Subject: Laser cutting robot for our tube cells

Hello,

We build cells that cut openings in large tubes and formed frames. Today that is sawing and hand work. We need a six-axis laser cutting robot: a floor-mounted arm with its cutting head, about 300 a year. The laser, the controller cabinet and the work fixture are ours.

The arm must carry 20 kg at the flange, head included, with the load's centre up to 100 mm in front of the flange and 100 mm off its axis. Our layouts need 1,811 mm of reach to the wrist centre, and 150° of turn each way. The three main axes should do 150°/s and the wrist axes 300°/s. The nozzle should return to a taught point within 0.1 mm. It must cut a 230 mm opening in one hold, beam square to the wall, and stay 1 mm off walls that lie up to 8 mm out of place.

The 500 W beam arrives by a 14 mm fibre with a QBH plug, hanging from our swinging jib about 3 m up. The fibre must never bend tighter than 150 mm. Cutting gas is nitrogen at 20 bar. Forearm and wrist should be hollow, so that a 20 mm hose for other tools can run inside.

It stands on concrete on M20 anchors, with a foot of at most 550 mm square, and weighs at most 350 kg complete. The arm must come off and go back without measuring the cell again. Sparks and dust call for IP54. ISO 10218-1 applies: an axis that overruns at full speed must be stopped mechanically, without harm to the main structure.

Our cabinet holds the amplifiers and supplies 200 V; plan for 1 kW on average.

We aim at a factory cost of 25,000 euros, without laser and cabinet.

Regards,
Head of Cell Engineering

---

**What the stretched arm asks**

Reach sets the links. With the shoulder 150 mm ahead of the waist axis, a 790 mm upper arm, and an elbow that lifts the 835 mm forearm by 250 mm, the wrist centre reaches 150 + 790 + √(250² + 835²) = 1,811.6 mm.

The worst case is the arm stretched level, the tool pointing outward. My mass estimates are 38 kg for the upper arm, 46 kg for the elbow with its drives, 20 kg for the forearm and 4 kg for the wrist. About the shoulder: 9.81 × (38 × 0.40 + 46 × 0.89 + 20 × 1.44 + 4 × 1.67 + 20 × 1.86) = about 1,260 N m. The same sum about the elbow gives about 420 N m. The load's centre lies √(200² + 100²) = 224 mm from the bend axis, so roll and bend each see 44 N m, and twist 20 N m.

**Holding that load without a balancer**

A spring balancer would relieve the shoulder, but it adds mass and joints. A 161:1 cycloidal reducer rated at 1,250 N m with a 2.5 kW motor nearly carries the load alone, so I leave the balancer out. The small overload at full stretch stays open until the buyer has answered the question below.

The elbow motor could sit at the shoulder and pull a rod. A rod linkage meets a dead centre within half a turn, while this elbow turns 270°. The motor therefore sits on the elbow axis.

No mass is left to spare beyond the shoulder. Upper arm, elbow, forearm and wrist castings are aluminium A356; iron with the same walls would weigh 2.7 times as much. Base and turret load no lifting axis, so they are cast iron. The upper arm's hollow waist sees about 1,260 N m / 165 cm³ = 8 MPa, so stiffness sets its size.

**Six drives from three motor sizes**

| Axis | Ratio | Asked, N m | Lasting / peak, N m | Top speed |
|---|---|---|---|---|
| Waist | 128.6 | acceleration only | 980 / 2,400 | 150°/s |
| Shoulder | 161 | 1,260 | 1,250 / 3,000 | 150°/s |
| Elbow | 161 | 420 | 515 / 1,200 | 150°/s |
| Roll | 80.9 | 44 | 80 / 160 | 360°/s |
| Bend | 75 | 44 | 70 / 140 | 360°/s |
| Twist | 51 | 20 | 45 / 90 | 550°/s |

Each speed keeps its motor below 5,000 rpm. Stators, rotors, brakes and encoders are bought; we turn housings and shafts, so each motor fits its own gearing. The brakes hold a parked arm without motor current.

The waist motor stands beside the axis and drives a hollow reducer through a 24:84 gear pair. A coaxial motor would block the centre, where a pipe of 48 mm bore now takes eight lines through 340° of turn.

**Roll and wrist gearing at this price**

A fourth cycloidal reducer with a large bore would suit the roll axis. Three hobbed and ground spur stages carry the load for less, so the cost target decides for them. They leave play. The motor and both layshafts therefore sit in a cage that slides 0.035 mm toward the last wheel before it is bolted, which leaves about 1.6 arcmin. The hollow spindle runs in two angular-contact bearings, loaded to 3 kN by a disc spring.

Bend and twist motors lie in the forearm beside a 46 mm passage. Each drives a 3:1 spur pair and a hypoid set; twist adds a 20:34 bevel pair. The twist motor also turns 30 times for each turn of bend, so the controller limits their joint speed.

**A fibre that may not bend below 150 mm**

Running the fibre through the hollow wrist fails. A right-angle bend at 150 mm radius needs 150 mm on each side of the corner, and the flange is 100 mm from the bend axis. The lines go outside. Gas hose and sensor lead climb the upper arm, the fibre joins them from the jib near the elbow, and all three cross it in a conduit and reach the head through a multi-axis chain. Lugs stop each 48 mm link at 15.8° in the worst direction. The fibre runs 21 mm off centre, so its radius stays at 24 / tan 7.9° − 21 = 152 mm.

The price is wrist travel. With head and chain fitted, roll is kept to −40…+70°, bend to −30…+90° and twist to −90…+50°.

**Keeping the nozzle 1 mm off the wall**

Correcting height with the whole arm would move over 100 kg, so the head rides on a bought slide with ±10 mm of travel. The nozzle is the capacitive sensor. The lower cover glass faces the gas: 1.19 × 2 MPa × (12.5 / 4)² = 23 MPa in 4 mm silica. It sits in a drawer, since spatter makes it a wear part.

**Stops that give way before the castings**

Rigid stops would pass the blow into the castings. Each main axis has a hard pin that meets soft steel instead. At the waist a 46 × 20 mm bar bends: 2,070 N m × 0.52 rad = 1,080 J. At shoulder and elbow, plates with crushable rings take an estimated 1,040 J and 290 J. With 11 mm walls the shoulder's rings would take only 890 J; 12 mm give 890 × (12 / 11)² × 57 / 58 = 1,040 J. All three stops begin to yield at under 30 kN, to spare the castings. The bar then pushes with up to 2,070 N m / 66 mm = 31 kN, and the shoulder's rings with 1,040 J / 36 mm = 29 kN on average, more toward the end.

The stops also set the main axes' top speed. The motors could give 195, 175 and 180°/s, but an overrun would then bring about 1,480, 1,250 and 310 J, rotors included. The controller therefore holds these axes to 150°/s, and must cut the amplifiers' power above it, or as soon as an axis passes its software limit.

**Making 300 a year**

The large housings are sand castings: 300 a year gives a die-casting tool too little to pay for itself, and milling from solid wastes most of the block. Sand asks for draft, cores and stock on machined faces, 3 mm on most. Most flat pieces are laser-cut. The gears we cut ourselves are case-hardened 16MnCr5. The stand is a welded tube between two plates.

**Assembly and service**

Motors are built aside. The reducer joins turret and base, and both go onto the stand. Shoulder drive, upper arm and the finished elbow follow, then forearm, wrist unit, electrics, head and chain. The forearm's screws are reached through its open front before the wrist unit closes it. Wrist leads have spare loops, so that unit can be drawn out and unplugged. Reference holes at each joint restore its zero.

**Check against the brief**

- 20 kg: missed by up to 4% as a lasting hold at full stretch, with the load's offset and the chain counted; 30° off level the hold asks 1.04 × cos 30° = 0.90 of the rating, and is met. The other axes meet it. Question to the buyer: is 20 kg ever held there for long? If so, the shoulder needs a larger reducer before release; the hold asks 1.04 × 1,250 / 161 = 8.1 N m of its 10 N m motor.
- Reach 1,811 mm: met. Turn: met, ±170°.
- Speeds: met, 150°/s and 360°/s at the slowest. Bend and twist together at 300°/s need 4,050 rpm.
- Return within 0.1 mm: to be tested, and in doubt. If the load reverses across the roll play, the nozzle, 480 mm off the flange axis, moves about 0.2 mm. The twist gears' play, 0.064 mm in the spur pair and 0.008 mm in the bevel pair, can add 480 × (0.064 / 22.8 / 17 + 0.008 / 34) = 0.19 mm. The controller must bring every axis to a taught point from the same side; if the test still shows over 0.1 mm, roll and twist gearing must be preloaded before release.
- 230 mm opening: to be tested. Reaching 115 mm to each side takes only about 5° of waist travel at 1.36 m, but on a curved wall the wrist must also tilt the head within its reduced travel.
- 8 mm wall error: met by ±10 mm of travel. Holding 1 mm is to be tested.
- Fibre radius: met in the chain, missed over the full elbow travel. Beyond about +75° the unguarded conduit tightens, to an estimated 124 mm at +100°. The controller must bar those poses with the fibre fitted. The hanging loop to the jib is to be tested.
- 500 W by QBH plug: the head has the QBH socket; whether its optics bear the power is to be tested.
- 20 bar: to be tested.
- 20 mm hose inside: met for room; the narrowest opening is 43 mm, shared with five leads. A second neck bush, with a way for the hose, comes in the box; it goes in while the wrist unit is off, and the plug in the wrist case is taken out.
- Foot: met, 470 mm square, with four 22 mm holes for the M20 anchors; the anchors' pull in the concrete, also under a stop's blow, has to be worked out. Mass: not shown. An estimated 250 kg for the arm, 53 kg for the riser, 13 kg for head and slide and 3 kg for the chain make 319 kg, too near 350 kg for an estimate; the drawn pieces' masses must be added up before release.
- Refitting: two 10 mm dowels 397 mm apart locate the arm; the shift that their play leaves at the nozzle is to be tested.
- Overrun stops: missed on the wrist; with the motors' power off, met by hand sums at waist and elbow, but not shown at the shoulder. At full stretch and 150°/s, the waist brings 206 kg m² × (2.62 rad/s)² / 2 + 170 J from rotor and centre gear = 880 J against the bar's 1,080 J. The shoulder brings 164 kg m² × (2.62 rad/s)² / 2 + 1,260 N m × 0.19 rad + 180 J from its rotor = 980 J against 1,040 J, and the elbow 38 kg m² × (2.62 rad/s)² / 2 + 420 N m × 0.18 rad + 36 J = 240 J against 290 J. The shoulder has only 6% to spare, and that on estimates, so the crushing of its rings has to be worked out, and the rings enlarged if they take less. The three stops and the castings behind them are to be tested at full speed before release. The sums count no push from the motors: at peak torque the shoulder's would add 3,000 N m × 0.19 rad = 570 J, far more than its stop has to spare. The power must be off by the time the pin arrives, about 1.5° or 10 ms past the software limit, and the test must show that too. The three wrist axes have only software limits, and need mechanical stops before release. Bend turns through a full circle, roll and twist through more, so a fixed pin alone won't do: a shorter travel or a trailing stop has to be worked out, and a way to keep the blow off the gear teeth.
- IP54 and 1 kW average: to be tested.
- 200 V: met; power inlet and terminals are rated 400 V, the motors' plugs 630 V.
- 25,000 euros: not costed. Sand castings, laser-cut plates, the spur-geared roll axis and three motor sizes for six axes serve it.

The changes still open are not in the model: it has the 1,250 N m shoulder reducer, 12 mm walls in the shoulder stop's rings, and roll and twist gearing without preload, and it lacks mechanical stops on roll, bend and twist. The second neck bush has yet to be drawn and listed, too.

design.py (build123d, millimetres) builds the pieces and their assembly, and ends with product, the parts list, where each made piece names the folder of its shop programs. Part 1 of 6:

FILE: design.py
"""Six-axis laser cutting robot: 20 kg payload, 1,811 mm reach, hollow forearm and wrist.

Each link is drawn with the upper arm upright and the forearm level: x forward, y to the robot's left, z up.
"""
import math
from collections import namedtuple
from itertools import accumulate

from build123d import *
from build123d.topology import topo_explore_connected_faces


# ---------------------------------------------------------------- the words in which sizes are given
POINT, JIG_POINT = 140, 118  # point angles of the machines' carbide drills, and of the twist drills in a jig
Cut = namedtuple("Cut", "kind name side level spots steps cored pitch frame point", defaults=(0, 0, Location(), POINT))
Ring = namedtuple("Ring", "bore outside width")
Gear = namedtuple("Gear", "module teeth start end thinned")
Key = namedtuple("Key", "width height length sunk")
Hypoid = namedtuple("Hypoid", "name starts teeth lead y side")
PITCH = {2.5: 0.45, 3: 0.5, 4: 0.7, 5: 0.8, 6: 1, 8: 1.25, 10: 1.5, 12: 1.75, 16: 2}
CLEAR = {2.5: 2.9, 3: 3.4, 4: 4.5, 5: 5.5, 6: 6.6, 8: 9, 10: 11, 12: 13.5, 16: 17.5}
HEAD = {2.5: 4.5, 3: 5.5, 4: 7, 5: 8.5, 6: 10, 8: 13, 10: 16, 12: 18, 16: 24}  # ISO 4762
HEX_KEY = {2.5: 2, 3: 2.5, 4: 3, 5: 4, 6: 5, 8: 6, 10: 8, 12: 10, 16: 14}
FIT = 0.5  # lead-in of a bore that is finished to H7
EDGE_BREAK = 0.3  # of the plates' cut edges
SLIP, WIDE_SLIP = 0.04, 0.12  # taken off a spigot, and off one of over 75 mm
PILOT, NOSE_PLAY = 0.02, 0.01  # taken off the pilots that centre motors, reducers and forearm (g6, in H7 bores), and off a motor shaft's ground nose
PRESS, MID_PRESS, SHRINK = 0.03, 0.05, 0.09  # added to a ground shaft under a hub: to 18 mm, to 30 mm, over 50 mm
LIGHT_PRESS = 0.02  # under a keyed hub that goes on warm and is pulled for service
# Taken off each gear's teeth, in modules: the waist's input pair as hobbed; fast, middle and slow ground spur gears; lapped pairs
# A gear grinder finishes the flanks of the J4 to J6 spur gears after hardening; the hob's step gives their finished size
HOBBED, GROUND_FAST, GROUND_MID, GROUND, LAPPED = 0.06, 0.04, 0.03, 0.01, 0.002
DRAFT = 1.5  # the pattern maker's small fillets are left out
STOCK, VENT = 3, 6
NIP = 0.3  # gap under a cover whose screws must bear on a bearing's ring, not on the housing
DOWEL, DOWEL_ROOM = (6, 16), 9  # pressed in by half its length; depth of the hole that it enters
DOWEL_POSITION, SOCKET_POSITION = 0.02, 0.025  # the zones within which the holes of a fender's two round dowels lie: as a rule, and in the elbow housing
DOWEL_SLOT = (0.02, 2)  # play across and along the slot for the second dowel of a pair: it only clocks the piece, whatever the pair's distance
CENTRE = [(0, 0)]


def polar(radius, angle, u=0, v=0):
    return u + radius * math.cos(math.radians(angle)), v + radius * math.sin(math.radians(angle))


def circle(diameter, count, first=None, at=(0, 0)):
    """A bolt circle; the holes straddle the u axis unless the first angle is given."""
    return [polar(diameter / 2, (180 / count if first is None else first) + k * 360 / count, *at) for k in range(count)]


def grid(width, height, at=(0, 0)):
    return [(at[0] + i * width / 2, at[1] + j * height / 2) for i, j in ((-1, -1), (1, -1), (1, 1), (-1, 1))]


def both(*spots):
    return [(u, way * v) for u, v in spots for way in (1, -1)]


def both_sides(*spots):
    return [(way * u, v) for u, v in spots for way in (1, -1)]


def facing(name, side, level, at, width, height, stock=STOCK):
    """A face at level, cut from so much stock."""
    return Cut("face", name, side, level + int(side[0] + "1") * stock, [at], ((width, height, 0, stock),))


def pocket(name, side, level, at, width, height, radius, depth):
    return Cut("pocket", name, side, level, [at], ((width, height, radius, depth),))


def bored(name, side, level, spots, *steps, cored=0):
    """Flat-floored steps of (diameter, depth), or (diameter, depth, FIT)."""
    return Cut("bore", name, side, level, spots, steps, cored)


def drilled(name, side, level, spots, diameter, depth):
    return Cut("drill", name, side, level, spots, ((diameter, depth),))


def cleared(name, side, level, spots, size, depth, sunk=0):
    """Clearance holes for screws, counterbored if sunk."""
    return Cut("drill", name, side, level, spots, ((HEAD[size] + 1, sunk),) * bool(sunk) + ((CLEAR[size], depth),))


def tapped(name, side, level, spots, size, depth, pitch=0, runout=3):
    """The drill goes runout pitches deeper than the tap."""
    pitch = pitch or PITCH[size]
    return Cut("tap", name, side, level, spots, ((size, depth), (round(size - pitch, 2), depth + runout * pitch)), 0, pitch)


def reamed(name, side, level, spots, diameter, depth):
    return Cut("ream", name, side, level, spots, ((diameter, depth), (diameter - 0.2, depth + 1)))


def jig_reamed(name, side, level, spots, diameter, depth):
    return Cut("ream", name, side, level, spots, ((diameter, depth),), point=JIG_POINT)


def dowelled(side, level, spots, depth=DOWEL[1] / 2):
    return reamed("dowels", side, level, spots, DOWEL[0], depth)


def hole_and_slot(side, level, pair, depth, diameter=DOWEL[0]):
    """A reamed hole for the first dowel of a pair, and for the second a slot that points at it."""
    width, length = (diameter + play for play in DOWEL_SLOT)
    upright = math.isclose(pair[0][0], pair[1][0], abs_tol=0.001)
    return [reamed("dowel", side, level, pair[:1], diameter, depth), pocket("dowel slot", side, level, pair[1], *((width, length) if upright else (length, width)), width / 2, depth)]


def zero_hole(side, level, at):
    """At a joint's zero, the two pins of the mastering gauge enter such a hole in each of its links."""
    return jig_reamed("mastering hole", side, level, [at], 4, 6)


def vent(at, way, wall):
    """A hole for a membrane vent, square to a slanted wall."""
    return drilled("vent", "+Z", 1, CENTRE, VENT, wall + 3)._replace(frame=Plane(at, z_dir=way).location)


def steps(start, *lengths):
    """A turned outline from start: (diameter, up to) or, for a cone, (diameter, diameter, up to)."""
    points = []
    for *across, end in lengths:
        points += [p for p in ((across[0] / 2, start), (across[-1] / 2, end)) if p not in points]
        start = end
    return points


def profile(outer, inner=None, edge=0.5):
    """The half section (radius, z) of a turned piece, its square edges chamfered."""
    ring = outer + (inner[::-1] if inner else [(0, outer[-1][1]), (0, outer[0][1])])
    points = []
    for a, b, c in zip(ring[-1:] + ring, ring, ring[1:] + ring[:1]):
        before, after = math.dist(a, b), math.dist(b, c)
        turn = ((b[0] - a[0]) * (c[1] - b[1]) - (b[1] - a[1]) * (c[0] - b[0])) / before / after
        size = min(edge, before / 3, after / 3)
        if turn > 0.99 and b[0] and size >= 0.2:
            points += [tuple(q + (p - q) * size / length for p, q in zip(other, b)) for other, length in ((a, before), (c, after))]
        else:
            points.append(b)
    return points


def inset(corners, by):
    """An anticlockwise outline of (u, v, length of the corner's rounding), moved inward."""
    out = []
    for a, b, c in zip(corners[-1:] + corners, corners, corners[1:] + corners[:1]):
        first, second = math.atan2(b[1] - a[1], b[0] - a[0]), math.atan2(c[1] - b[1], c[0] - b[0])
        half = ((second - first + math.pi) % math.tau - math.pi) / 2
        out.append((*polar(by / math.cos(half), math.degrees(first + half) + 90, *b[:2]), max(b[2] - by * math.tan(half), 2)))
    return out


def mirrored(half):
    return half + [(u, -v, r) for u, v, r in half[::-1]]


def centres(a, b):
    return a.module * (a.teeth + b.teeth) / 2


def tip(gear):
    return round(gear.module * (gear.teeth + 2), 2)


# ---------------------------------------------------------------- axes
SHOULDER = (150, 525)  # J2: forward of J1, and above the mounting face
UPPER_ARM, ELBOW_RISE, FOREARM, WRIST = 790, 250, 835, 100
POSE = {"J1": -20, "J2": 39, "J3": -18, "J4": 25, "J5": 42, "J6": -20}
LIMITS = {"J1": (-170, 170), "J2": (-100, 160), "J3": (-85, 185), "J4": (-200, 200), "J5": (-180, 180), "J6": (-450, 450)}
SPEEDS = {"J1": 150, "J2": 150, "J3": 150, "J4": 360, "J5": 360, "J6": 550}  # J1 to J3 as their stops allow; each alone; where J5 and J6 add up, the controller holds the J6 motor to 5000 rpm
STROKE = 10  # of the height slide, each way

# ---------------------------------------------------------------- catalogue parts
BEARINGS = {"608": Ring(8, 22, 7), "6000": Ring(10, 26, 8), "6001": Ring(12, 28, 8), "6002": Ring(15, 32, 9), "6203": Ring(17, 40, 12),
            "6204": Ring(20, 47, 14), "6205": Ring(25, 52, 15), "6810": Ring(50, 65, 7), "6814": Ring(70, 90, 10),
            "32004": Ring(20, 42, 15), "7911": Ring(55, 80, 13), "7816": Ring(80, 100, 10), "RA6008": Ring(60, 76, 8)}
RACE = 0.32  # share of a bearing's section that its inner ring takes
BEND_BEARING, BEND_RACE = Ring(55, 120, 15), 84  # crossed-roller ring of RU85 size
BEND_INNER_HOLES, BEND_OUTER_HOLES = circle(65, 8), circle(105, 8, 0)
SEALS = {"Large motor": Ring(25, 42, 7), "Medium motor": Ring(20, 35, 6), "Small motor": Ring(12, 22, 5), "Waist": Ring(56, 72, 8),
         "Spindle rear": Ring(55, 70, 8), "Spindle front": Ring(80, 95, 8), "Bend": Ring(BEND_RACE, 94, 4),
         "Flange rear": Ring(50, 65, 8), "Flange front": Ring(66, 76, 4)}
KEYS = {"6x6x22": Key(6, 6, 22, 3.5), "5x5x14": Key(5, 5, 14, 3), "5x5x18": Key(5, 5, 18, 3), "2x2x14": Key(2, 2, 14, 1.2), "4x4x10": Key(4, 4, 10, 2.5),
        "4x4x18": Key(4, 4, 18, 2.5), "8x7x12": Key(8, 7, 12, 4)}  # DIN 6885
# Shim rings are ground at assembly: the first sets a spring's load, the second a pair of bearings' preload, the others a lapped mesh
SHIMS = {"Spindle": Ring(70, 80, 0.5), "Drive shaft": Ring(36, 41.8, 3), "Bevel shaft": Ring(20, 26, 0.5), "Bevel ring": Ring(54.2, 59, 1)}
WASHERS = {10: Ring(10.5, 20, 2), 12: Ring(13, 24, 2.5), 16: Ring(17, 30, 3)}  # ISO 7089, 300 HV
CORD, CORD_GROOVE = 2, (2.8, 1.55)  # O-rings, and their groove's width and depth
PLUG = (10, 1, 8)  # grease and oil plugs, DIN 908 M10x1


# ---------------------------------------------------------------- servo motors: flange face at z = 0, shaft toward +z
SPRING_THICK, SPRING_ROOM, SPRING_PRELOAD = 0.4, 0.7, 0.3  # a disc spring, drawn free, takes up the bearings' end play


class Motor:
    def __init__(self, name, rating, torque, frame, corners, flange, pilot, holes, bolt, stator, turns, front, rear, brake, encoder, shaft, key, screw, end_screw, socket, grams):
        self.name, self.rating, self.torque, self.frame, self.flange, self.pilot, self.bolt = name, rating, torque, frame, flange, pilot, bolt
        self.stator, self.turns, self.front, self.rear, self.brake, self.encoder = stator, turns, front, rear, brake, encoder
        self.key, self.screw, self.end_screw, self.socket, self.grams = key, screw, end_screw, socket, grams
        self.rotor_seat, collar, self.nose, self.shoulder, self.end = shaft
        front, rear, seal = BEARINGS[front], BEARINGS[rear], SEALS[name + " motor"]
        body, spigot, web = frame - 2, 3, 3
        slip, press = (WIDE_SLIP, MID_PRESS) if frame > 75 else (SLIP, PRESS)
        self.seal_z = pilot[1] - seal.width
        self.front_z = self.seal_z - web - front.width
        self.core_top = self.front_z - turns - 2
        self.core_z = self.core_top - stator.width
        self.brake_z = self.core_z - turns - 2 - brake.width
        self.joint_z = self.brake_z - spigot
        self.rear_z = self.brake_z - rear.width
        self.back_z = self.rear_z - web
        self.tail_z = self.back_z - 5
        self.key_z = (self.shoulder + self.end) / 2
        self.holes, self.shield_holes = circle(holes, 4), circle((body + stator.outside) / 2, 4)
        self.brake_holes, self.encoder_holes = circle(0.8 * brake.outside, 2, 135), circle(encoder.outside + 2 * screw + 2, 2, 90)
        self.lead_x = brake.outside / 2 - 2
        self.socket_at, self.signal_at = (max(brake.outside - socket + 2, encoder.outside + socket + 3) / 2, 0), (4.5 - encoder.outside / 2, 0)
        relief = lambda ring: round(ring.bore + 0.44 * (ring.outside - ring.bore))
        self.housing = profile(steps(self.joint_z, (body, -flange), (corners, 0), (pilot[0] - PILOT, pilot[1])),
                               steps(self.joint_z, (stator.outside, self.core_top), (stator.outside - 3, self.front_z - 1), (front.outside, self.seal_z - web),
                                     (relief(front), self.seal_z), (seal.outside, pilot[1])))
        self.housing_cuts = [cleared("flange holes", "+Z", 0, self.holes, bolt, flange), tapped("shield screws", "-Z", self.joint_z, self.shield_holes, screw, 2 * screw + 2)]
        self.shield = profile(steps(self.back_z, (body, self.joint_z), (stator.outside - slip, self.brake_z)), steps(self.back_z, (relief(rear), self.rear_z - SPRING_ROOM), (rear.outside, self.brake_z)))
        (inner, low), (outer, high) = (relief(rear) / 2 + 0.8, self.rear_z - SPRING_ROOM), (rear.outside / 2 - 0.15, self.rear_z + SPRING_PRELOAD)
        self.spring = [(inner, low), (outer, high - SPRING_THICK), (outer, high), (inner, low + SPRING_THICK)]
        thick = self.brake_z - self.back_z
        self.shield_cuts = [cleared("shield screws", "-Z", self.back_z, self.shield_holes, screw, thick - spigot), cleared("brake screws", "-Z", self.back_z, self.brake_holes, screw, thick),
                            tapped("encoder screws", "-Z", self.back_z, self.encoder_holes, screw, thick + 2), tapped("power socket", "-Z", self.back_z, [self.socket_at], socket, thick + 2, 1)]
        self.shaft = profile(steps(self.tail_z, (encoder.bore, self.rear_z), (rear.bore, self.brake_z), (brake.bore + press, self.brake_z + brake.width - 2), (self.rotor_seat + press, self.core_top),
                                   (collar, self.front_z), (front.bore, self.shoulder), (self.nose - NOSE_PLAY, self.end)), edge=0.3)
        self.ground = [self.nose - NOSE_PLAY, rear.bore, brake.bore + press, self.rotor_seat + press, front.bore]
        self.shaft_cuts = [tapped("pinion screw", "+Z", self.end, CENTRE, end_screw, 2 * end_screw + 4), tapped("encoder screw", "-Z", self.tail_z, CENTRE, 3, 8),
                           keyseat(key, self.nose - NOSE_PLAY, self.key_z)]


def keyseat(key, diameter, z):
    key = KEYS[key]
    return pocket("keyseat", "+X", diameter / 2, (0, z), key.width, key.length, key.width / 2, key.sunk)


# The stators are tooth-wound; the lasting torques of J2 and J3 ask 15 kPa of their air gaps
# shaft: rotor seat, collar, nose diameter, the nose's shoulder and end; grams: stator, rotor, brake, encoder
LARGE = Motor("Large", "2.5 kW", 10, frame=130, corners=165, flange=15, pilot=(110, 4), holes=145, bolt=8, stator=Ring(75, 112, 76), turns=7, front="6205", rear="6203",
              brake=Ring(22, 100, 26), encoder=Ring(10, 60, 24), shaft=(28, 32, 19, 5, 34), key="6x6x22", screw=4, end_screw=6, socket=23, grams=(3500, 2200, 1400, 150))
MEDIUM = Motor("Medium", "1 kW", 4, frame=100, corners=132, flange=10, pilot=(95, 3), holes=115, bolt=6, stator=Ring(53, 82, 64), turns=6, front="6204", rear="6002",
               brake=Ring(19, 76, 22), encoder=Ring(10, 40, 18), shaft=(24, 28, 16, 4, 29), key="5x5x18", screw=4, end_screw=5, socket=16, grams=(1650, 830, 680, 80))
SMALL = Motor("Small", "0.4 kW", 1.27, frame=60, corners=79, flange=7, pilot=(30, 2.5), holes=70, bolt=4, stator=Ring(29, 47, 44), turns=5, front="6001", rear="608",
              brake=Ring(11, 44, 16), encoder=Ring(6, 26, 14), shaft=(14, 16.5, 8, 18, 39), key="2x2x14", screw=2.5, end_screw=3, socket=12, grams=(400, 150, 170, 30))
AIR_GAP, ENCODER_EAR, HUB_FLOOR = 0.5, 3, 2
SOCKET_COLLAR, SOCKET_NOSE, PLUG_HEIGHT = 2, 5, 14
SIGNAL = 8  # size of the encoders' sockets, which no power plug fits
PLUG_RATINGS = {SIGNAL: "signal, 30 V 3 A", 12: "power, 6 poles, 630 V 8 A", 16: "power, 6 poles, 630 V 20 A", 23: "power, 6 poles, 630 V 36 A peak"}
END_WASHERS = {"M3": Ring(3.2, 12, 1), "M6": Ring(6.4, 26, 2.5)}

# ---------------------------------------------------------------- cycloidal reducers: case flange's seat at z = 0, output toward +z
Reducer = namedtuple("Reducer", "name rating ratio outside flange pilot depth output height hollow holes bolt grip output_holes output_bolt grams")
WAIST_UNIT = Reducer("Waist", "hollow, 980 N m", 36.75, 266, 52, 200, 13, 176, 68, 73, circle(236, 8), 10, 41, circle(140, 8), 12, (8500, 11000, 900))
SHOULDER_UNIT = Reducer("Shoulder", "1,250 N m", 161, 250, 22, 190, 21, 160, 42, 33, circle(222, 12), 10, 11, circle(124, 8), 12, (6000, 7500, 300))
ELBOW_UNIT = Reducer("Elbow", "600 N m", 161, 194, 22, 145, 19, 120, 42, 29, circle(172, 12), 8, 13, circle(90, 8), 10, (3900, 4600, 200))
INPUT_LENGTH = 70  # of the input gears, from the motor's face
SUN_FLANGE, SUN_SPIGOT, SUN_BORE, SUN_HOLES = 118, 66, 60, circle(104, 6)

# ---------------------------------------------------------------- riser and base
RISER, RISER_CORNER, RISER_FOOT, RISER_TUBE, RISER_TOP = 370, 20, 20, 80, 20
RISER_HEIGHT = RISER_FOOT + RISER_TUBE + RISER_TOP
RISER_SECTION = (350, 8, 20)  # square tube: width, wall, corner
RISER_PLATE, ANCHORS, ANCHOR_HOLE, RISER_OPENING = 470, grid(404, 404), 22, 310  # for M20 anchors outside the tube
BASE, BASE_CORNER, BASE_FOOT, BASE_TOP, BASE_CEILING, BASE_WALL = 343, 18, 25, 226, 196, 11
BASE_BOLTS = grid(300, 300)
BASE_DOWEL, BASE_DOWELS = (10, 30), [(158, 120), (-158, -120)]
BASE_BODY, BASE_ROUND, BASE_TAPER, BASE_SHOULDER = 340, 110, 2.5, 36
BAY_BACK, BAY_LENGTH, BAY_WIDTH, BAY_TOP, BAY_ROUND, BAY_WALL = -256, 150, 196, 186, 14, 21
BAY_AT = (BAY_BACK + BAY_LENGTH / 2, 0)
RISER_CUTS = [tapped("base bolts", "+Z", RISER_TOP, BASE_BOLTS, 16, RISER_TOP + 4), reamed("dowels", "+Z", RISER_TOP, BASE_DOWELS, BASE_DOWEL[0], RISER_TOP + 0.5)]
BUFFER, BUFFER_LENGTH, BUFFER_GRIP = 26, 18, 5
# At J1 to J3 a rigid pin in a reamed socket meets a piece of soft steel, which yields at under 30 kN and is renewed after a run-in at speed
STOP_SPIGOT, STOP_THREAD = (20, 20), 38
# J1's is a flat bar in a slot, under a polyurethane cap for creeping speed; bending 30 degrees at 2070 N m, it takes 1080 J
WAIST_STOP, STOP_LUG, POST, POST_Z, POST_CAP = 200, (120, 56), (46, 20), (161, 287), (6, 20)  # the cap's wall and height
POST_BOSS, POST_BOSS_Z, POST_SLOT, POST_SCREW_Z = (110, 90, 8, (-WAIST_STOP, 0)), (150, 206), (64, POST[1] + 0.2, 8.5), 184
POST_X, POST_SCREW = 1.8 - WAIST_STOP, 35  # a screw of this length wedges the bar in the slot's round end, its head clear of the casting
BUFFER_PROFILE = profile(steps(0.5 - STOP_SPIGOT[1], (STOP_SPIGOT[0] - SLIP, 0), (BUFFER, BUFFER_LENGTH)), steps(0.5 - STOP_SPIGOT[1], (CLEAR[10], BUFFER_GRIP), (HEAD[10] + 1.5, BUFFER_LENGTH)))
FIXTURE = 6.6  # holes by which a casting is screwed down for machining
PANEL_X, PANEL_Z, PANEL_SIZE, PANEL_THICK, PANEL_PITCH = -248, 92, (150, 140), 3, (134, 124)
POWER_INLET, SIGNAL_INLET, EARTH_AT, BATTERY_AT = ((30, -22), 40), ((30, 26), 25), (-4, -46), (-28, 4)  # on the panel
GAS_INLET, SENSOR_INLET = ((-24, -44), 12), ((-46, -44), SIGNAL)
POWER_PINS = [(circle(15, 6) + CENTRE, 3), (circle(29, 20), 1.6)]  # J1, J2 and earth; twelve phases, six brake lines and their supply
SIGNAL_PINS = [(circle(16, 12) + circle(8, 6) + CENTRE, 1)]
INLET_COLLAR, INLET_OUT, INLET_IN, LOCK_NUT = 4, 26, 18, 5
BATTERY_BOX, BATTERY_WALL, BATTERY_HOLES, CELL, CELL_SPOTS = 60, 3, circle(44, 2, 0), (26, 50), grid(27, 27)  # four C cells
LEAD_HOLE = 8
BOARD, BOARD_CORNER, BOARD_THICK, BOARD_PITCH, STANDOFF = (52, 76), 2, 1.6, (42, 66), (4.2, 12)
# The robot is lifted folded (J2 -100, J3 -85), on four slings under a spreader; its centre of mass then lies midway between the rear and front threads.
# The eyes swivel into the slings' line. The front pair comes out after installation, and set screws shut their threads
EYE_AT, EYE_Y, EYE = (-212, 120), 93, (30, 54, 30, 10, 20)  # M12: eye inside, outside, collar, its height, thread
FRONT_EYE_X, FRONT_EYE_Y, EYE_RIB = 38, BASE_BODY / 2 - (EYE_AT[1] + STOCK) * math.tan(math.radians(BASE_TAPER)), 34
FRONT_EYES = [Pos(FRONT_EYE_X, way * FRONT_EYE_Y, EYE_AT[1]) * Rot(way * (BASE_TAPER - 90), 0, 0) for way in (1, -1)]
BASE_EARTH, STRAP_AT, STRAP_SEAT = (-215, -28), (-220, 40), 20  # earth screws: under the stop's boss, and on the bay's side for the riser's strap
TONGUE, RISER_EARTH = BAY_WIDTH / 2 + 2, (-STRAP_AT[0], RISER_TOP / 2)
RISER_CUTS.append(tapped("earth screw", "+Y", TONGUE, [RISER_EARTH], 5, 10))
TURRET_Z = 290  # the turret's underside
WAIST_SEAT = TURRET_Z - WAIST_UNIT.height
# Grease that goes in at the deck passes down through the reducer into a gallery round the pipe, and out by a drilling
GALLERY, GALLERY_Z, WAIST_OUTLET_Y = 94, WAIST_SEAT - 9, -142
PIPE, PIPE_BORE, PIPE_FLANGE, PIPE_TOP = SEALS["Waist"].bore, 48, (66, 4), 358
PIPE_PROFILE = profile(steps(BASE_CEILING, (PIPE + SHRINK, GALLERY_Z), (PIPE_FLANGE[0], GALLERY_Z + PIPE_FLANGE[1]), (PIPE, PIPE_TOP)), steps(BASE_CEILING, (PIPE_BORE, PIPE_TOP)), 1)
PIPE_WAYS = [(6, 15, 8), (0, -17, 5), (16, 0, 8), (11, -13, 5), (-13, -3, 12), (-8, 13, 9), (2, -1.5, 12), (-9, -15, 6)]  # the cables in it: x, y, diameter
BUSH, BUSH_COLLAR, TRUNK_SIDE = 10, 3, 7  # rubber cable bushes
BASE_CUTS = [
    facing("mounting face", "-Z", 0, ((BAY_BACK + BASE / 2) / 2, 0), BASE / 2 - BAY_BACK + 8, BASE + 8),
    cleared("base bolts", "-Z", 0, BASE_BOLTS, 16, BASE_FOOT), reamed("dowels", "-Z", 0, BASE_DOWELS, BASE_DOWEL[0], BASE_DOWEL[1] / 2 + 1),
    bored("reducer seat", "+Z", BASE_TOP, CENTRE, (WAIST_UNIT.output, BASE_TOP - WAIST_SEAT, FIT), (GALLERY, BASE_TOP - GALLERY_Z), (PIPE, BASE_TOP - BASE_CEILING + 1, FIT)),
    cleared("reducer bolts", "+Z", WAIST_SEAT, WAIST_UNIT.output_holes, 12, WAIST_SEAT - BASE_CEILING),
    pocket("stop slot", "+Z", POST_BOSS_Z[1], (-WAIST_STOP, 0), *POST_SLOT, POST_BOSS_Z[1] - POST_Z[0]),
    pocket("grease plug seat", "+Z", BASE_TOP, (0, WAIST_OUTLET_Y - 15), 40, 30, 8.5, BASE_TOP - GALLERY_Z + 9),
]
BASE_TOP_HOLES, BASE_FOOT_HOLES, PANEL_WINDOW = circle(212, 4), grid(250, 324), (120, 108, 12)
BASE_HOLES = [
    drilled("fixture holes", "+Z", BASE_TOP, BASE_TOP_HOLES, FIXTURE, BASE_TOP - BASE_CEILING), drilled("locating holes", "-Z", -STOCK, BASE_FOOT_HOLES, FIXTURE, BASE_FOOT + STOCK),
    tapped("panel screws", "-X", PANEL_X, grid(*PANEL_PITCH, (0, PANEL_Z)), 5, 11), tapped("eye bolt", "+Y", EYE_Y, [EYE_AT], 12, 24), tapped("eye bolt", "-Y", -EYE_Y, [EYE_AT], 12, 24),
    *(tapped("front eye bolt", "+Z", 0, CENTRE, 12, 23, runout=2)._replace(frame=frame) for frame in FRONT_EYES),
    tapped("stop screw", "-X", PANEL_X, [(0, POST_SCREW_Z)], 8, 24), tapped("earth screw", "-Z", POST_BOSS_Z[0], [BASE_EARTH], 5, 10), tapped("earth strap", "-Y", -EYE_Y, [STRAP_AT], 5, 10),
]
WAIST_OUTLET = [tapped("grease outlet", "-Y", WAIST_OUTLET_Y, [(0, GALLERY_Z)], PLUG[0], 11, PLUG[1], runout=-WAIST_OUTLET_Y - GALLERY / 2 - 5)]

# ---------------------------------------------------------------- gears: module, teeth, and the teeth's ends along the piece's axis
WAIST_PINION, CENTRE_GEAR = Gear(2, 24, 27, 46, HOBBED), Gear(2, 84, 0, 17, HOBBED)
SMALL_PINION, ROLL_WHEEL, WRIST_WHEEL = Gear(0.8, 19, SMALL.shoulder, 40, GROUND_FAST), Gear(0.8, 95, 10, 23, GROUND_FAST), Gear(0.8, 57, 0, 9, GROUND_FAST)
LAY_PINION, LAY_WHEEL, ROLL_GEAR = Gear(1.5, 17, 25, 38, GROUND), Gear(1.5, 55, 10, 23, GROUND_MID), Gear(1.5, 85, 194, 207, GROUND)
WHEEL_BORE, WRIST_BORE, WHEEL_HUB, WHEEL_LENGTH, SPINDLE_SEAT, PASSAGE = 12, 16, 27, 20, 62, 46
LAYSHAFT_LENGTH, CENTRE_GEAR_Z, CENTRE_HUB, CENTRE_SUNK = 49, 306, 20, 6
WAIST_PINION_PROFILE = profile(steps(LARGE.shoulder, (38, WAIST_PINION.start), (tip(WAIST_PINION), WAIST_PINION.end)), steps(LARGE.shoulder, (LARGE.nose, LARGE.end + 1), (28, WAIST_PINION.end)))
CENTRE_GEAR_PROFILE = profile(steps(0, (tip(CENTRE_GEAR), CENTRE_GEAR.end), (76, CENTRE_HUB), (BEARINGS["6814"].bore, CENTRE_HUB + BEARINGS["6814"].width)),
                              steps(0, (SUN_SPIGOT, 4), (SUN_BORE, CENTRE_HUB + BEARINGS["6814"].width)))
PULLER_HOLES = circle(140, 2, 0)
CENTRE_GEAR_CUTS = [drilled("puller holes", "-Z", 0, PULLER_HOLES, FIXTURE, CENTRE_GEAR.end), cleared("screws", "+Z", CENTRE_GEAR.end, SUN_HOLES, 5, CENTRE_GEAR.end, CENTRE_SUNK)]


def disc(gear, bore):
    return profile(steps(gear.start, (tip(gear), gear.end)), steps(gear.start, (bore, gear.end)), 0.3)


SMALL_PINION_PROFILE, ROLL_WHEEL_PROFILE = disc(SMALL_PINION, SMALL.nose), disc(ROLL_WHEEL, WHEEL_BORE)
LAY_WHEEL_PROFILE, ROLL_GEAR_PROFILE = disc(LAY_WHEEL, WHEEL_BORE), disc(ROLL_GEAR, SPINDLE_SEAT)
WRIST_WHEEL_PROFILE = profile(steps(0, (tip(WRIST_WHEEL), WRIST_WHEEL.end), (WHEEL_HUB, WHEEL_LENGTH)), steps(0, (WRIST_BORE, WHEEL_LENGTH)), 0.3)
WRIST_WHEEL_CUTS = [tapped("puller threads", "-Z", 0, circle(34, 2), 4, WRIST_WHEEL.end + 2)]
LAY_BEARING = BEARINGS["6000"]
LAYSHAFT_PROFILE = profile(steps(0, (LAY_BEARING.bore, LAY_BEARING.width), (WHEEL_BORE + PRESS, LAY_WHEEL.end), (18, LAY_PINION.start), (tip(LAY_PINION), LAY_PINION.end),
                                 (14, LAYSHAFT_LENGTH - LAY_BEARING.width), (LAY_BEARING.bore, LAYSHAFT_LENGTH)), edge=0.3)
LAY_KEY_Z = (LAY_WHEEL.start + LAY_WHEEL.end) / 2
LAYSHAFT_CUTS = [keyseat("4x4x10", WHEEL_BORE + PRESS, LAY_KEY_Z)]

# ---------------------------------------------------------------- turret
MOTOR_Y, REDUCER_Y, ARM_IN, ARM_OUT = -35, -78, -102, -195  # motor side and reducer side of turret and elbow; the upper arm's faces
MOTOR_SEAT = MOTOR_Y - 2
DISC, DECK_Z, DECK_UNDER, WAIST_MOTOR_Z = 290, 356, 318, 351
WAIST_MOTOR = (0, centres(WAIST_PINION, CENTRE_GEAR))
DECK = [(-138, MOTOR_Y, 0), (218, MOTOR_Y, 0), (170, 70, 40), (78, 184, 30), (-78, 184, 30), (-134, 70, 40)]
BARREL, WEB = 252, 14
TURRET_WALL = [(-62, DECK_UNDER, 0), (218, DECK_UNDER, 0), (262, 480, 0), (90, 620, 0), (-62, 530, 30)]
COVER_WALL, LUG, LUG_THICK = 4.5, 22, 8
LUG_STOCK, LUG_SEAT = 1.5, (50, 20)  # each lug is faced for its screw's head: the face's diameter, and how far outside the screw its centre lies
# the cover's outline (x, z, rounding) at stations along y
TURRET_COVER = [
    (MOTOR_Y, [(-138, 359, 20), (222, 359, 14), (246, 470, 10), (260, 560, 50), (172, 648, 66), (80, 605, 18), (35, 634, 20), (-138, 634, 45)]),
    (110, [(-135, 362, 20), (166, 362, 14), (217, 450, 10), (233, 552, 40), (168, 620, 45), (84, 601, 18), (36, 630, 20), (-135, 630, 45)]),
    (208, [(-132, 365, 20), (122, 365, 14), (150, 412, 10), (162, 560, 20), (138, 597, 18), (88, 598, 18), (40, 624, 20), (-132, 624, 42)]),
    (240, [(-122, 369, 18), (108, 369, 13), (131, 404, 9), (134, 560, 12), (120, 583, 10), (88, 586, 14), (44, 596, 20), (-122, 596, 28)]),
    (250, [(-106, 380, 12), (98, 380, 9), (116, 408, 6), (119, 558, 7), (110, 572, 7), (86, 573, 12), (46, 578, 20), (-106, 578, 16)]),
]
TURRET_LUG_WAYS = (5, 55, 100, 180, 180)
TURRET_LUGS = [*(polar(reach, angle, *SHOULDER) for reach, angle in zip((110, 111, 111), TURRET_LUG_WAYS)), (-146, 560), (-146, 410)]
TURRET_NOTCH = (164, 44, 8, (0, 360)), 184  # its section, and how far it reaches along y: round the waist motor and pipe
HARNESS_WINDOW = (-98, 392)
ARM_STOPS = [(39, 185), (0, UPPER_ARM - 125)]
STOP_MARGIN = 1.5  # degrees between a software limit and its stop
FENDER_THICK, FENDER_BODY, FENDER_DOWEL, SUNK_M8 = 15, 32, (16, 40), 8.5


class Fender:
    """A bowed plate on two dowels. The arm's pin, at reach from the axis, crushes the ring at either end just beyond the angles first and last."""

    def __init__(self, at, reach, first, last, ring, wall, neck, dowel_pitch, seat):
        self.ring, self.wall, self.neck, self.seat = ring, wall, neck, seat
        self.at, self.middle = at, (first + last) / 2 + 180
        half = 180 - (first - last) / 2 - math.degrees(2 * math.asin((BUFFER + ring) / 4 / reach)) - STOP_MARGIN
        self.rings = [polar(reach, -half), polar(reach, half)]
        self.body = [polar(reach, share * math.degrees(math.asin(dowel_pitch / 2 / reach))) for share in (-1, -0.5, 0, 0.5, 1)]
        self.dowels, self.screw = self.body[::4], [self.body[2]]

    def placed(self, spots):
        """Spots of the plate, on its casting."""
        return [polar(v, self.middle + 90, *polar(u, self.middle, *self.at)) for u, v in spots]


def stop_sockets(side, level, spots, ream=reamed):
    return [ream("stop sockets", side, level, spots, *STOP_SPIGOT), tapped("stops", side, level, spots, 10, STOP_THREAD)]


# J2's rings take 1040 J in 36 mm, J3's 290 J in 22 mm
SHOULDER_FENDER = Fender(SHOULDER, math.hypot(*ARM_STOPS[0]), *(math.degrees(math.atan2(*ARM_STOPS[0][::-1])) - limit for limit in LIMITS["J2"]), ring=70, wall=12, neck=20, dowel_pitch=110, seat=86)
ELBOW_FENDER = Fender((0, 0), UPPER_ARM - ARM_STOPS[1][1], *(-90 - limit for limit in LIMITS["J3"]), ring=44, wall=7, neck=16, dowel_pitch=38, seat=54)
WAIST_PORTS, OUTLETS = [(-62, 8), (62, 8)], {"J2": (SHOULDER[0] + 78, SHOULDER[1]), "J3": (0, -61)}
MOTOR_THREAD = 12  # blind, short of the grease


def drive_cuts(unit, motor, at, fender, outlet):
    """A reducer's seat on one side of a wall, and its motor's on the other."""
    moved = lambda spots: [(u + at[0], v + at[1]) for u, v in spots]
    return [
        bored("reducer seat", "-Y", REDUCER_Y - STOCK, [at], (unit.outside + 8, STOCK), (unit.pilot, STOCK + unit.depth + 1, FIT), (unit.hollow + 12, MOTOR_Y - REDUCER_Y + STOCK + 1)),
        bored("seats of the fender's rings", "-Y", REDUCER_Y - STOCK, fender.placed(fender.rings), (fender.seat, STOCK)),
        bored("fender seat", "-Y", REDUCER_Y - STOCK, fender.placed(fender.body), (FENDER_BODY + 12, STOCK)),
        tapped("reducer bolts", "-Y", REDUCER_Y, moved(unit.holes), unit.bolt, 21),
        reamed("fender dowels", "-Y", REDUCER_Y, fender.placed(fender.dowels), FENDER_DOWEL[0], FENDER_DOWEL[1] - FENDER_THICK),
        tapped("fender screw", "-Y", REDUCER_Y, fender.placed(fender.screw), 8, 16),
        pocket("motor face", "+Y", MOTOR_Y, at, motor.frame + 3, motor.frame + 3, 12, MOTOR_Y - MOTOR_SEAT),
        bored("motor pilot", "+Y", MOTOR_SEAT, [at], (motor.pilot[0], motor.pilot[1] + 1, FIT), cored=unit.hollow + 12),
        tapped("motor bolts", "+Y", MOTOR_SEAT, moved(motor.holes), motor.bolt, MOTOR_THREAD),
        tapped("grease outlet", "+Y", MOTOR_Y, [outlet], PLUG[0], MOTOR_Y - REDUCER_Y - unit.depth + 2, PLUG[1]),
    ]


def lug_cuts(lugs, ways):
    """The seats and holes of a cover's screws; ways: the angles at which the lugs stand out."""
    return [bored("lug seats", "+Y", MOTOR_Y + LUG_THICK + LUG_STOCK, [polar(LUG_SEAT[1], way, *lug) for lug, way in zip(lugs, ways)], (LUG_SEAT[0], LUG_STOCK)),
            cleared("lugs", "-Y", MOTOR_Y, lugs, 5, LUG_THICK)]


WAIST_BEARING_Z = CENTRE_GEAR_Z + CENTRE_HUB
WAIST_SEAL_Z = WAIST_BEARING_Z + BEARINGS["6814"].width + 2
TURRET_CORED = (168, 30)  # the gear chamber as cast
GEAR_ROOF, GEAR_ROOF_Z = 194, 332  # a pad on the disc covers that chamber beside the wall
TURRET_HOLES = circle(236, 4, 180)[:3]
TURRET_CUTS = [
    facing("underside", "-Z", TURRET_Z, ((WAIST_STOP + STOP_LUG[1] / 2 - DISC / 2) / 2, 0), WAIST_STOP + (STOP_LUG[1] + DISC) / 2 + 4, DISC + 4),
    bored("waist bores", "-Z", TURRET_Z, CENTRE, (WAIST_UNIT.pilot, WAIST_UNIT.depth + 1, FIT), (tip(CENTRE_GEAR) + 6, TURRET_CORED[1]), cored=TURRET_CORED[0] - 4),
    bored("centre gear bores", "-Z", TURRET_Z + TURRET_CORED[1], CENTRE, (tip(CENTRE_GEAR) + 6, 5), (BEARINGS["6814"].outside, 16, FIT), (82, 18), (SEALS["Waist"].outside, 26, FIT), (SUN_BORE, 37)),
    tapped("reducer bolts", "-Z", TURRET_Z, WAIST_UNIT.holes, 10, 21), *stop_sockets("-Z", TURRET_Z, [(WAIST_STOP, 0)]),
    drilled("fixture holes", "-Z", TURRET_Z, TURRET_HOLES, FIXTURE, DECK_Z - TURRET_Z),
    pocket("waist motor face", "+Z", DECK_Z, WAIST_MOTOR, LARGE.frame + 3, LARGE.frame + 3, 12, DECK_Z - WAIST_MOTOR_Z),
    bored("waist motor pilot", "+Z", WAIST_MOTOR_Z, [WAIST_MOTOR], (LARGE.pilot[0], LARGE.pilot[1] + 1, FIT), (tip(WAIST_PINION) + 6, WAIST_PINION.end + 3)),
    tapped("waist motor bolts", "+Z", WAIST_MOTOR_Z, [(u, v + WAIST_MOTOR[1]) for u, v in LARGE.holes], LARGE.bolt, MOTOR_THREAD),
    bored("grease port seats", "+Z", DECK_Z, WAIST_PORTS, (18, 3)),
    tapped("grease ports", "+Z", DECK_Z - 3, WAIST_PORTS, PLUG[0], 26, PLUG[1]),
    bored("room for the fender's lower ring", "-Y", -120, SHOULDER_FENDER.placed(SHOULDER_FENDER.rings[1:]), (SHOULDER_FENDER.seat, REDUCER_Y - STOCK + 120)),
    *drive_cuts(SHOULDER_UNIT, LARGE, SHOULDER, SHOULDER_FENDER, OUTLETS["J2"]),
    tapped("cover screws", "+Y", MOTOR_Y, TURRET_LUGS, 5, WEB + 2),
]
TURRET_COVER_CUTS = lug_cuts(TURRET_LUGS, TURRET_LUG_WAYS)
TURRET_VENTS = [vent((230, 96.5, 528), (24, 5, 1), COVER_WALL), vent((83, 95, 605.5), (3, 1, 30), COVER_WALL)]
SKIRT = 3, 20  # a rubber strip round the deck closes the gap under the cover

# ---------------------------------------------------------------- upper arm
ARM_EDGES, ARM_BLEND, ARM_ROUND, ARM_PARTING, ARM_TAPER, ARM_WALL = (-70, 98), 420, 16, -138, 3, 8
Hub = namedtuple("Hub", "z outside recess unit")
ARM_HUBS = [Hub(0, 274, 208, SHOULDER_UNIT), Hub(UPPER_ARM, 228, 162, ELBOW_UNIT)]
ARM_SEAT, ARM_WEB = REDUCER_Y - SHOULDER_UNIT.height, 16
ARM_HOLES, ARM_RIM = [(13, 440, 42), (13, 270, 38), (-14, 186, 54)], (76, 4)  # where the core is held
ARM_BACK_HOLE = (13, 570, 42)
ARM_HOLLOW = (80, UPPER_ARM - 70)  # the core's ends; beyond them the hubs' rims are solid
CAP_THICK, CAP_LAP = 3, 28
CLAMP_SPOTS, CLAMP_SCREWS, CLAMP_THICK = [(30, 160), (0, 630)], (-30, 40), 12
CLAMP_X, CLAMP_SPLIT, CLAMP_TOP, CLAMP_ARCH, CLAMP_END_SCREW = (-134, 50), 27, 42, 56, -124  # saddle and cap part at the lines' middle
POWER_WAY, SIGNAL_WAY, CONDUIT_WAY, FIBRE_WAY = CLAMP_WAYS = [(x, CLAMP_SPLIT, diameter) for x, diameter in ((14, 12), (-10, 9), (-88, 36), (-51, 14))]  # in the clamp
LINER, LINER_SQUEEZE, ARM_EARTH = 3, 0.5, (62, 230)  # the cap squeezes a slit rubber liner onto each line


def cap_holes(hub, z=0):
    return circle(hub.recess + CAP_LAP / 2, 6, at=(0, z))


ARM_CUTS = [
    *(cut for hub in ARM_HUBS for cut in (
        bored("reducer seat", "+Y", ARM_IN + ARM_RIM[1], [(0, hub.z)], (hub.unit.pilot + 6, ARM_IN - ARM_SEAT), (hub.unit.output, ARM_IN + ARM_RIM[1] - ARM_SEAT, FIT)),
        cleared("reducer bolts", "+Y", ARM_SEAT, [(u, v + hub.z) for u, v in hub.unit.output_holes], hub.unit.output_bolt, ARM_WEB + STOCK),
        bored("bolt face", "-Y", ARM_SEAT - ARM_WEB - STOCK, [(0, hub.z)], (hub.unit.output, STOCK)),
        tapped("grease port", "-Y", ARM_SEAT - ARM_WEB, [(0, hub.z)], PLUG[0], ARM_WEB + 2, PLUG[1]),
        tapped("cap screws", "-Y", ARM_OUT, cap_holes(hub, hub.z), 5, 12))),
    *stop_sockets("+Y", ARM_IN, ARM_STOPS, jig_reamed),
    tapped("clamp screws", "-Y", ARM_OUT, [(x + u, z) for x, z in CLAMP_SPOTS for u in CLAMP_SCREWS], 6, 15), tapped("earth screw", "-Y", ARM_OUT, [ARM_EARTH], 5, 10),
    drilled("fixture holes", "+Y", ARM_IN, ARM_STOPS, FIXTURE + 0.4, ARM_IN - ARM_OUT),
]
CLAMP_CUTS = [cleared("screws", "+Y", CLAMP_SPLIT, [(x, CLAMP_THICK / 2) for x in CLAMP_SCREWS], 6, CLAMP_SPLIT), tapped("end screw", "+Y", CLAMP_SPLIT, [(CLAMP_END_SCREW, CLAMP_THICK / 2)], 6, 12)]
CLAMP_CAP_CUTS = [cleared("screws", "+Y", CLAMP_TOP, [(x, CLAMP_THICK / 2) for x in (*CLAMP_SCREWS, CLAMP_END_SCREW)], 6, CLAMP_TOP - CLAMP_SPLIT)]

# ---------------------------------------------------------------- elbow housing, with the J4 gear train
GEAR_FACE, GEAR_BACK, GEAR_FLOOR, GEAR_TOP = 210, 72, 165, 392  # x, x, x, z
BLOCK_HALF, CASE_HALF, BLOCK_ROUND = 80, 62, 14
# Adapter, pillars and bridge are a cage that holds the motor and both layshafts. It slides in the gear chamber: pushed toward the spindle
# until the last mesh has no play, it is locked by its five bolts, through plugged holes in the gear cover.
# An O-ring of 80 x 2 in the adapter's back, round the motor's square opening, holds the oil at any setting
MESH_SET = 0.035
LAY_Z = list(accumulate((ELBOW_RISE + MESH_SET - centres(LAY_PINION, ROLL_GEAR), -centres(LAY_PINION, LAY_WHEEL))))
ROLL_MOTOR_Z = LAY_Z[1] - centres(SMALL_PINION, ROLL_WHEEL)
ROLL_AXIS = (0, ELBOW_RISE)
ELBOW_PLATE = [(-116, -162, 25), (104, -156, 25), (150, -50, 25), (200, 10, 20), (200, 166, 12), (98, 166, 10), (70, 138, 10), (-47, 143, 18), (-116, 72, 22)]
GEAR_BLOCK = [(68, 178, 20), (244, 178, 20), (244, 322, 10), (168, 397, 10), (68, 397, 20)]
GEAR_CASE = [(144, 8, 12), (234, 8, 12), (234, 204, 12), (86, 204, 12), (86, 105, 10), (144, 105, 6)]
BLOCK_RIB, BLOCK_DIMPLE, BLOCK_PORTS = ((172, 238), 16, 80, 7), ((118, 226), 40, 52, 8), [(146, 316)]
BLOCK_DRAINS = [(108, 232)]
BLOCK_ROOM, ROOM_X, ROOM_MOUTH = ((0, 284), 110, 178, 30), (96, 170), 104
PLATE_POCKET = (36, 90, 12, (166, 55)), 18
CABLE_BOSS, BOSS_X, BOSS_SIZE, BOSS_BORE, CROSS_WAY = (84, 139), (100, 200), 56, 40, (128, 139)
ADAPTER_WIDTH, ADAPTER_THICK, ADAPTER_TOP, ADAPTER_SCREWS, SUNK_M5, SUNK_M6 = 96, 12, 192, both_sides((41, 97), (41, 144)), 6, 6.5
MOTOR_OPENING, MOTOR_CORNER, OPENING_LAND, ADAPTER_FOOT = SMALL.frame + 3, 8.5, 3, [(0, ROLL_MOTOR_Z - 41.5)]
CAGE_BOLTS = ADAPTER_SCREWS + ADAPTER_FOOT

CAGE_PILLAR, CAGE_SPIGOT, CAGE_TRAVEL, BRIDGE, BRIDGE_AT = 13, (10, 2.5), 0.5, (ADAPTER_WIDTH, 104, 12), (0, 139)
CAGE_PLAY, ANVIL_WAY = 0.4, 16  # taken off the adapter's width; holes through which an anvil backs the layshafts' inner rings
CAGE_PILLAR_PROFILE = profile(steps(GEAR_FLOOR + ADAPTER_THICK - CAGE_SPIGOT[1] + 0.1, (CAGE_SPIGOT[0] - PILOT, GEAR_FLOOR + ADAPTER_THICK), (CAGE_PILLAR, GEAR_FACE), (CAGE_SPIGOT[0] - PILOT, GEAR_FACE + CAGE_SPIGOT[1] - 0.1)),
                              steps(GEAR_FLOOR + ADAPTER_THICK - CAGE_SPIGOT[1] + 0.1, (CLEAR[6], GEAR_FACE + CAGE_SPIGOT[1] - 0.1)), 0.3)
CHAMBER_AT, CHAMBER_LENGTH = (0, (ROLL_MOTOR_Z + ELBOW_RISE) / 2), ELBOW_RISE - ROLL_MOTOR_Z + ADAPTER_WIDTH + 2 * CAGE_TRAVEL
COVER_THICK, COVER_BOSS, COVER_FRONT = 21, 116, 233
GEAR_COVER_SCREWS = [*circle(149, 8, 0, ROLL_AXIS)[:5], *grid(108, 84, (0, 116)), (0, 20)]
GEAR_DOWELS, ELBOW_HOLES, CHAMBER_HOLE = [(-54, 112), (54, 112)], [(-26, 22), (52, 48)], (0, 168)
CAP_SCREWS, CAP_BACK, SPINDLE_END = circle(96, 4), 63, 240
REAR_BEARING_X, FRONT_BEARING_X = GEAR_BACK + 6, GEAR_FACE + 1
ELBOW_COVER = [
    (MOTOR_Y, [(-110, -156, 55), (96, -150, 58), (96, 30, 36), (40, 98, 34), (-110, 102, 62)]),
    (106, [(-106, -152, 52), (92, -146, 55), (92, 6, 36), (22, 84, 34), (-106, 86, 44)]),
    (128, [(-101, -147, 47), (87, -141, 50), (87, 0, 34), (16, 77, 32), (-101, 79, 37)]),
    (135, [(-88, -134, 34), (74, -128, 37), (74, -5, 30), (10, 64, 27), (-88, 66, 24)]),
]
ELBOW_LUGS, ELBOW_LUG_WAYS = [(-20, 108), (-99, -145), (85, -139), (104, -80)], (90, 225, 315, 0)
ELBOW_NOTCH = (100, 100, 10, (80, 76)), 56  # for the roll motor and the leads
COVER_GASKET, COVER_GAP, GASKET_EDGES = 3, 2.5, (-3, 7)  # its thickness, free and squeezed; its edges inward of the cover's rim
BOX_AT, BOX_SIZE, SHEET, BEND, PILLAR = (155, 15), (110, 150), 1.5, 1.5, 80
LID_THICK, GASKET, GASKET_GAP, GASKET_WIDTH = 2, 4.5, 3, 6  # the foam is squeezed by a third
BOX_DEPTH = SHEET + PILLAR - GASKET_GAP
TERMINALS_AT, TERMINALS, TERMINAL_FOOT, BOX_EARTH = (122, 8), (30, 50, 36), 3, (168, 50)
TERMINAL_SCREWS = circle(40, 2, 90, TERMINALS_AT)
BOX_PILLARS, PILLAR_FOOT = [(184, 78), (124, -36)], 26
BOX_WINDOW, BOX_BOARD = ((126, 62), 36), (174, -15)
LEADS, WRIST_LEADS, SPINDLE_WAYS = (5, 4, 5, 4, 5, 6, 4, 4, 6), (0, 1, 2, 3, 8), 9  # diameters of the leads that leave the box; those that pass the spindle, and at what radius
LEAD_SPOTS = circle(22, 8, 0) + CENTRE
BOX_GLANDS = [(88, 56, 12), (116, 44, 9)]  # y, z and the cable's diameter
LID_X, LID_Z, LID_LIP, LAMP_AT, LAMP = (54, 211), (-62, 95), 14, (78, 48), (38, 4, 12, 8)
LAMP_GLAND = (125, LAMP_AT[1], 3)
ELBOW_CUTS = [
    *drive_cuts(ELBOW_UNIT, MEDIUM, (0, 0), ELBOW_FENDER, OUTLETS["J3"]),
    tapped("cover screws", "-Y", REDUCER_Y - STOCK, ELBOW_LUGS, 5, MOTOR_Y - REDUCER_Y + STOCK + 2),
    tapped("box pillars and earth screw", "+Y", CASE_HALF, BOX_PILLARS + [BOX_EARTH], 5, 9),
    tapped("oil filler", "+Y", BLOCK_HALF, BLOCK_PORTS, PLUG[0], 24, PLUG[1]),
    tapped("oil drain", "-Y", -BLOCK_HALF, BLOCK_DRAINS, PLUG[0], 24, PLUG[1]),
    facing("gear face", "+X", GEAR_FACE, (0, 185), 2 * BLOCK_HALF + 6, 360, 6),
    pocket("gear chamber", "+X", GEAR_FACE, CHAMBER_AT, ADAPTER_WIDTH, CHAMBER_LENGTH, ADAPTER_WIDTH / 2, GEAR_FACE - GEAR_FLOOR),
    bored("roll gear chamber", "+X", GEAR_FACE, [ROLL_AXIS], (tip(ROLL_GEAR) + 5.5, 22), cored=ROOM_MOUTH),
    pocket("motor opening", "+X", GEAR_FLOOR, (0, ROLL_MOTOR_Z), MOTOR_OPENING, MOTOR_OPENING, MOTOR_CORNER, 28),
    tapped("adapter screws", "+X", GEAR_FLOOR, CAGE_BOLTS, 6, 11),
    tapped("gear cover screws", "+X", GEAR_FACE, GEAR_COVER_SCREWS, 5, 12),
    reamed("dowels", "+X", GEAR_FACE, GEAR_DOWELS, 5, 9),
    drilled("fixture holes", "+X", GEAR_FACE, ELBOW_HOLES, FIXTURE, GEAR_FACE - GEAR_CASE[0][0]),
    drilled("fixture hole under the adapter", "+X", GEAR_FLOOR, [CHAMBER_HOLE], FIXTURE, GEAR_FLOOR - GEAR_CASE[3][0]),
    bored("rear bearing seat", "-X", GEAR_BACK - 5, [ROLL_AXIS], (114, 5), (BEARINGS["7911"].outside, 32, FIT)),
    tapped("bearing cap screws", "-X", GEAR_BACK, [(u, v + ELBOW_RISE) for u, v in CAP_SCREWS], 5, 13),
    facing("bracket pad", "+Z", GEAR_TOP, (122, 0), 116, 2 * BLOCK_HALF + 6, 7),
]
ELBOW_COVER_CUTS = lug_cuts(ELBOW_LUGS, ELBOW_LUG_WAYS)


def lay_seats(side, level, spots, deeper=0):
    return [bored("bearing seats", side, level, spots, (LAY_BEARING.outside, LAY_BEARING.width + deeper, FIT), (18, LAY_BEARING.width + 1)),
            bored("pillar seats", side, level, ADAPTER_SCREWS, (*CAGE_SPIGOT, 0.3))]


def motor_seats(spots, thick):
    """The pilots are bored through from the gears' side, in one set-up with the bearing seats."""
    return [bored("motor pilot", "+Z", thick, spots, (SMALL.pilot[0], thick + 0.5, FIT)),
            tapped("motor screws", "-Z", 0, [(u + a, v + b) for u, v in spots for a, b in SMALL.holes], SMALL.bolt, 7)]


LAY_SPOTS, END_FLOAT = [(0, z) for z in LAY_Z], 0.2
SPINDLE_LIFT = 2.3  # the spindle goes in so far off its axis, past the layshaft's bearing, and then drops into mesh
ADAPTER_CUTS = [cleared("bolts", "+Z", ADAPTER_THICK, CAGE_BOLTS, 6, ADAPTER_THICK), *lay_seats("+Z", ADAPTER_THICK, LAY_SPOTS), drilled("anvil ways", "-Z", 0, LAY_SPOTS, ANVIL_WAY, ADAPTER_THICK - LAY_BEARING.width),
                *motor_seats([(0, ROLL_MOTOR_Z)], ADAPTER_THICK)]
BRIDGE_CUTS = [*lay_seats("-Z", 0, LAY_SPOTS, END_FLOAT), cleared("bolts", "+Z", BRIDGE[2], ADAPTER_SCREWS, 6, BRIDGE[2], SUNK_M6)]
FOOT_PORT = [tapped("plug over the adapter's foot", "+Z", COVER_THICK, ADAPTER_FOOT, PLUG[0], COVER_THICK + 2, PLUG[1])]
GEAR_COVER_CUTS = [
    bored("spindle bearing seat", "-Z", 0, [ROLL_AXIS], (BEARINGS["7816"].outside, BEARINGS["7816"].width + 1, FIT), (90, COVER_FRONT - GEAR_FACE - 6)),
    pocket("room for the bridge", "-Z", 0, BRIDGE_AT, BRIDGE[0] + 1, BRIDGE[1] + 1 + 2 * CAGE_TRAVEL, 9, BRIDGE[2] + 0.5),
    tapped("plugs over the cage's bolts", "+Z", COVER_THICK, ADAPTER_SCREWS, PLUG[0], COVER_THICK - BRIDGE[2] + 2, PLUG[1]),
    *hole_and_slot("-Z", 0, GEAR_DOWELS, 8, diameter=5), cleared("screws", "-Z", 0, GEAR_COVER_SCREWS, 5, COVER_THICK),
    bored("seal seat", "+Z", COVER_FRONT - GEAR_FACE, [ROLL_AXIS], (SEALS["Spindle front"].outside, SEALS["Spindle front"].width, FIT)),
]
SPINDLE_PROFILE = profile(steps(CAP_BACK - 1, (BEARINGS["7911"].bore, REAR_BEARING_X + BEARINGS["7911"].width), (SPINDLE_SEAT - 1.5, ROLL_GEAR.start - 2), (SPINDLE_SEAT + SHRINK, ROLL_GEAR.end),
                                (86, FRONT_BEARING_X), (BEARINGS["7816"].bore, SPINDLE_END - 6), (BEARINGS["7816"].bore - 2 - PILOT, SPINDLE_END)), steps(CAP_BACK - 1, (PASSAGE, SPINDLE_END)))
SPINDLE_HOLES, SPINDLE_DOWELS, ROLL_KEY_X = circle(62, 8), circle(62, 2), ROLL_GEAR.end - 7
SPINDLE_CUTS = [tapped("forearm screws", "+Z", SPINDLE_END, SPINDLE_HOLES, 6, 14), *hole_and_slot("+Z", SPINDLE_END, SPINDLE_DOWELS, DOWEL_ROOM), keyseat("8x7x12", SPINDLE_SEAT + SHRINK, ROLL_KEY_X)]
SHIM_X = REAR_BEARING_X - SHIMS["Spindle"].width
# A disc spring, 0.5 higher when free, loads the spindle's two 15 degree bearings with 3 kN, and with 2.7 kN when the housing is 40 K warmer
SPINDLE_SPRING, SPINDLE_SPRING_ROOM, SPINDLE_SQUEEZE = Ring(62, 79.5, 2.5), 2.7, 0.5
CAP_END = SHIM_X - SPINDLE_SPRING_ROOM
BEARING_CAP_PROFILE = profile(steps(CAP_BACK, (110, GEAR_BACK), (BEARINGS["7911"].outside - WIDE_SLIP, CAP_END)),
                              steps(CAP_BACK, (SEALS["Spindle rear"].outside, CAP_BACK + SEALS["Spindle rear"].width), (SPINDLE_SPRING.bore - 3, CAP_END)))
BEARING_CAP_CUTS = [cleared("screws", "-Z", CAP_BACK, CAP_SCREWS, 5, GEAR_BACK - CAP_BACK)]

# ---------------------------------------------------------------- forearm and wrist case
NECK_X, NECK_FLOOR, FOREARM_END, PLATE_THICK, FOREARM_WALL = SPINDLE_END - 5, SPINDLE_END + 14, 648, 14, 6
CASE_X = FOREARM_END + PLATE_THICK
SECTION = mirrored([(118, 44, 10), (60, 90, 13), (30, 90, 13), (-14, 85, 14), (-58, 42, 14)])  # (y, z, rounding) at the joint face
NECK = mirrored([(*polar(51, 18 + 36 * k), 15) for k in range(5)])
FOREARM_SKIN = [(NECK_X - STOCK, NECK), (310, inset(NECK, -2.5)), (382, inset(SECTION, 5.5)), (FOREARM_END + STOCK, SECTION)]
CASE_SCREWS, CASE_DOWELS, RIM_BOSS, CASE_GRIP = [*both((34, 79), (-6, 74)), (-47, 0)], both((-36, 48)), (18, 34), 18
PLATE_SCREWS = [(109, 0), *both((66, 70))]
# The hypoid sets, each pinion in one piece with its shaft, and the bevel pair are bought as lapped pairs
BEND_SET, TWIST_SET = Hypoid("Bend", 1, 25, 7, 84, 1), Hypoid("Twist", 4, 40, 26, 87.5, -1)  # y of the pinion, and its side in z
HYPOID_OFFSET, HYPOID_HEAD, HYPOID_RING, HYPOID_DEPTH, HYPOID_GAP = 23, 18, (76, 94), 3, 0.4
HYPOID_FLANKS, HYPOID_X = (10, 30), (789, 807)  # pressure angles toward toe and heel; the ends of the pinion's teeth
SHAFT_SPOTS = [(gears.y, gears.side * HYPOID_OFFSET) for gears in (BEND_SET, TWIST_SET)]
WRIST_MOTORS = [(y - math.sqrt(centres(SMALL_PINION, WRIST_WHEEL) ** 2 - (motor_z - z) ** 2), motor_z) for (y, z), motor_z in zip(SHAFT_SPOTS, (32, -30))]
NECK_RING, NECK_FLAT = Ring(PASSAGE, 75, 4), 20  # it spreads the spindle screws' load over the neck's turned floor, and its flat holds the bush against the leads' twist
GUIDE, GUIDE_LENGTH, GUIDE_SEAT = 50, 200, 8
NOSE = mirrored([(108, 30, 8), (60, 47, 13), (30, 47, 13), (0, 42, 12), (-32, 22, 12)])
NOSE_SKIN = [(CASE_X - 10, SECTION), (CASE_X + 22, SECTION), (CASE_X + 64, NOSE)]
NOSE_X = CASE_X + 56
BEAM_IN, BEAM_OUT, BEAM_WIDTH, BEAM_DISC, BEAM_BLEND, BEAM_ROUND = 48, 115, 108, 146, 60, 6
BEND_CHAMBER, WRIST_COVER_Y, WRIST_COVER, WRIST_COVER_THICK = 96, 106, 121, 6
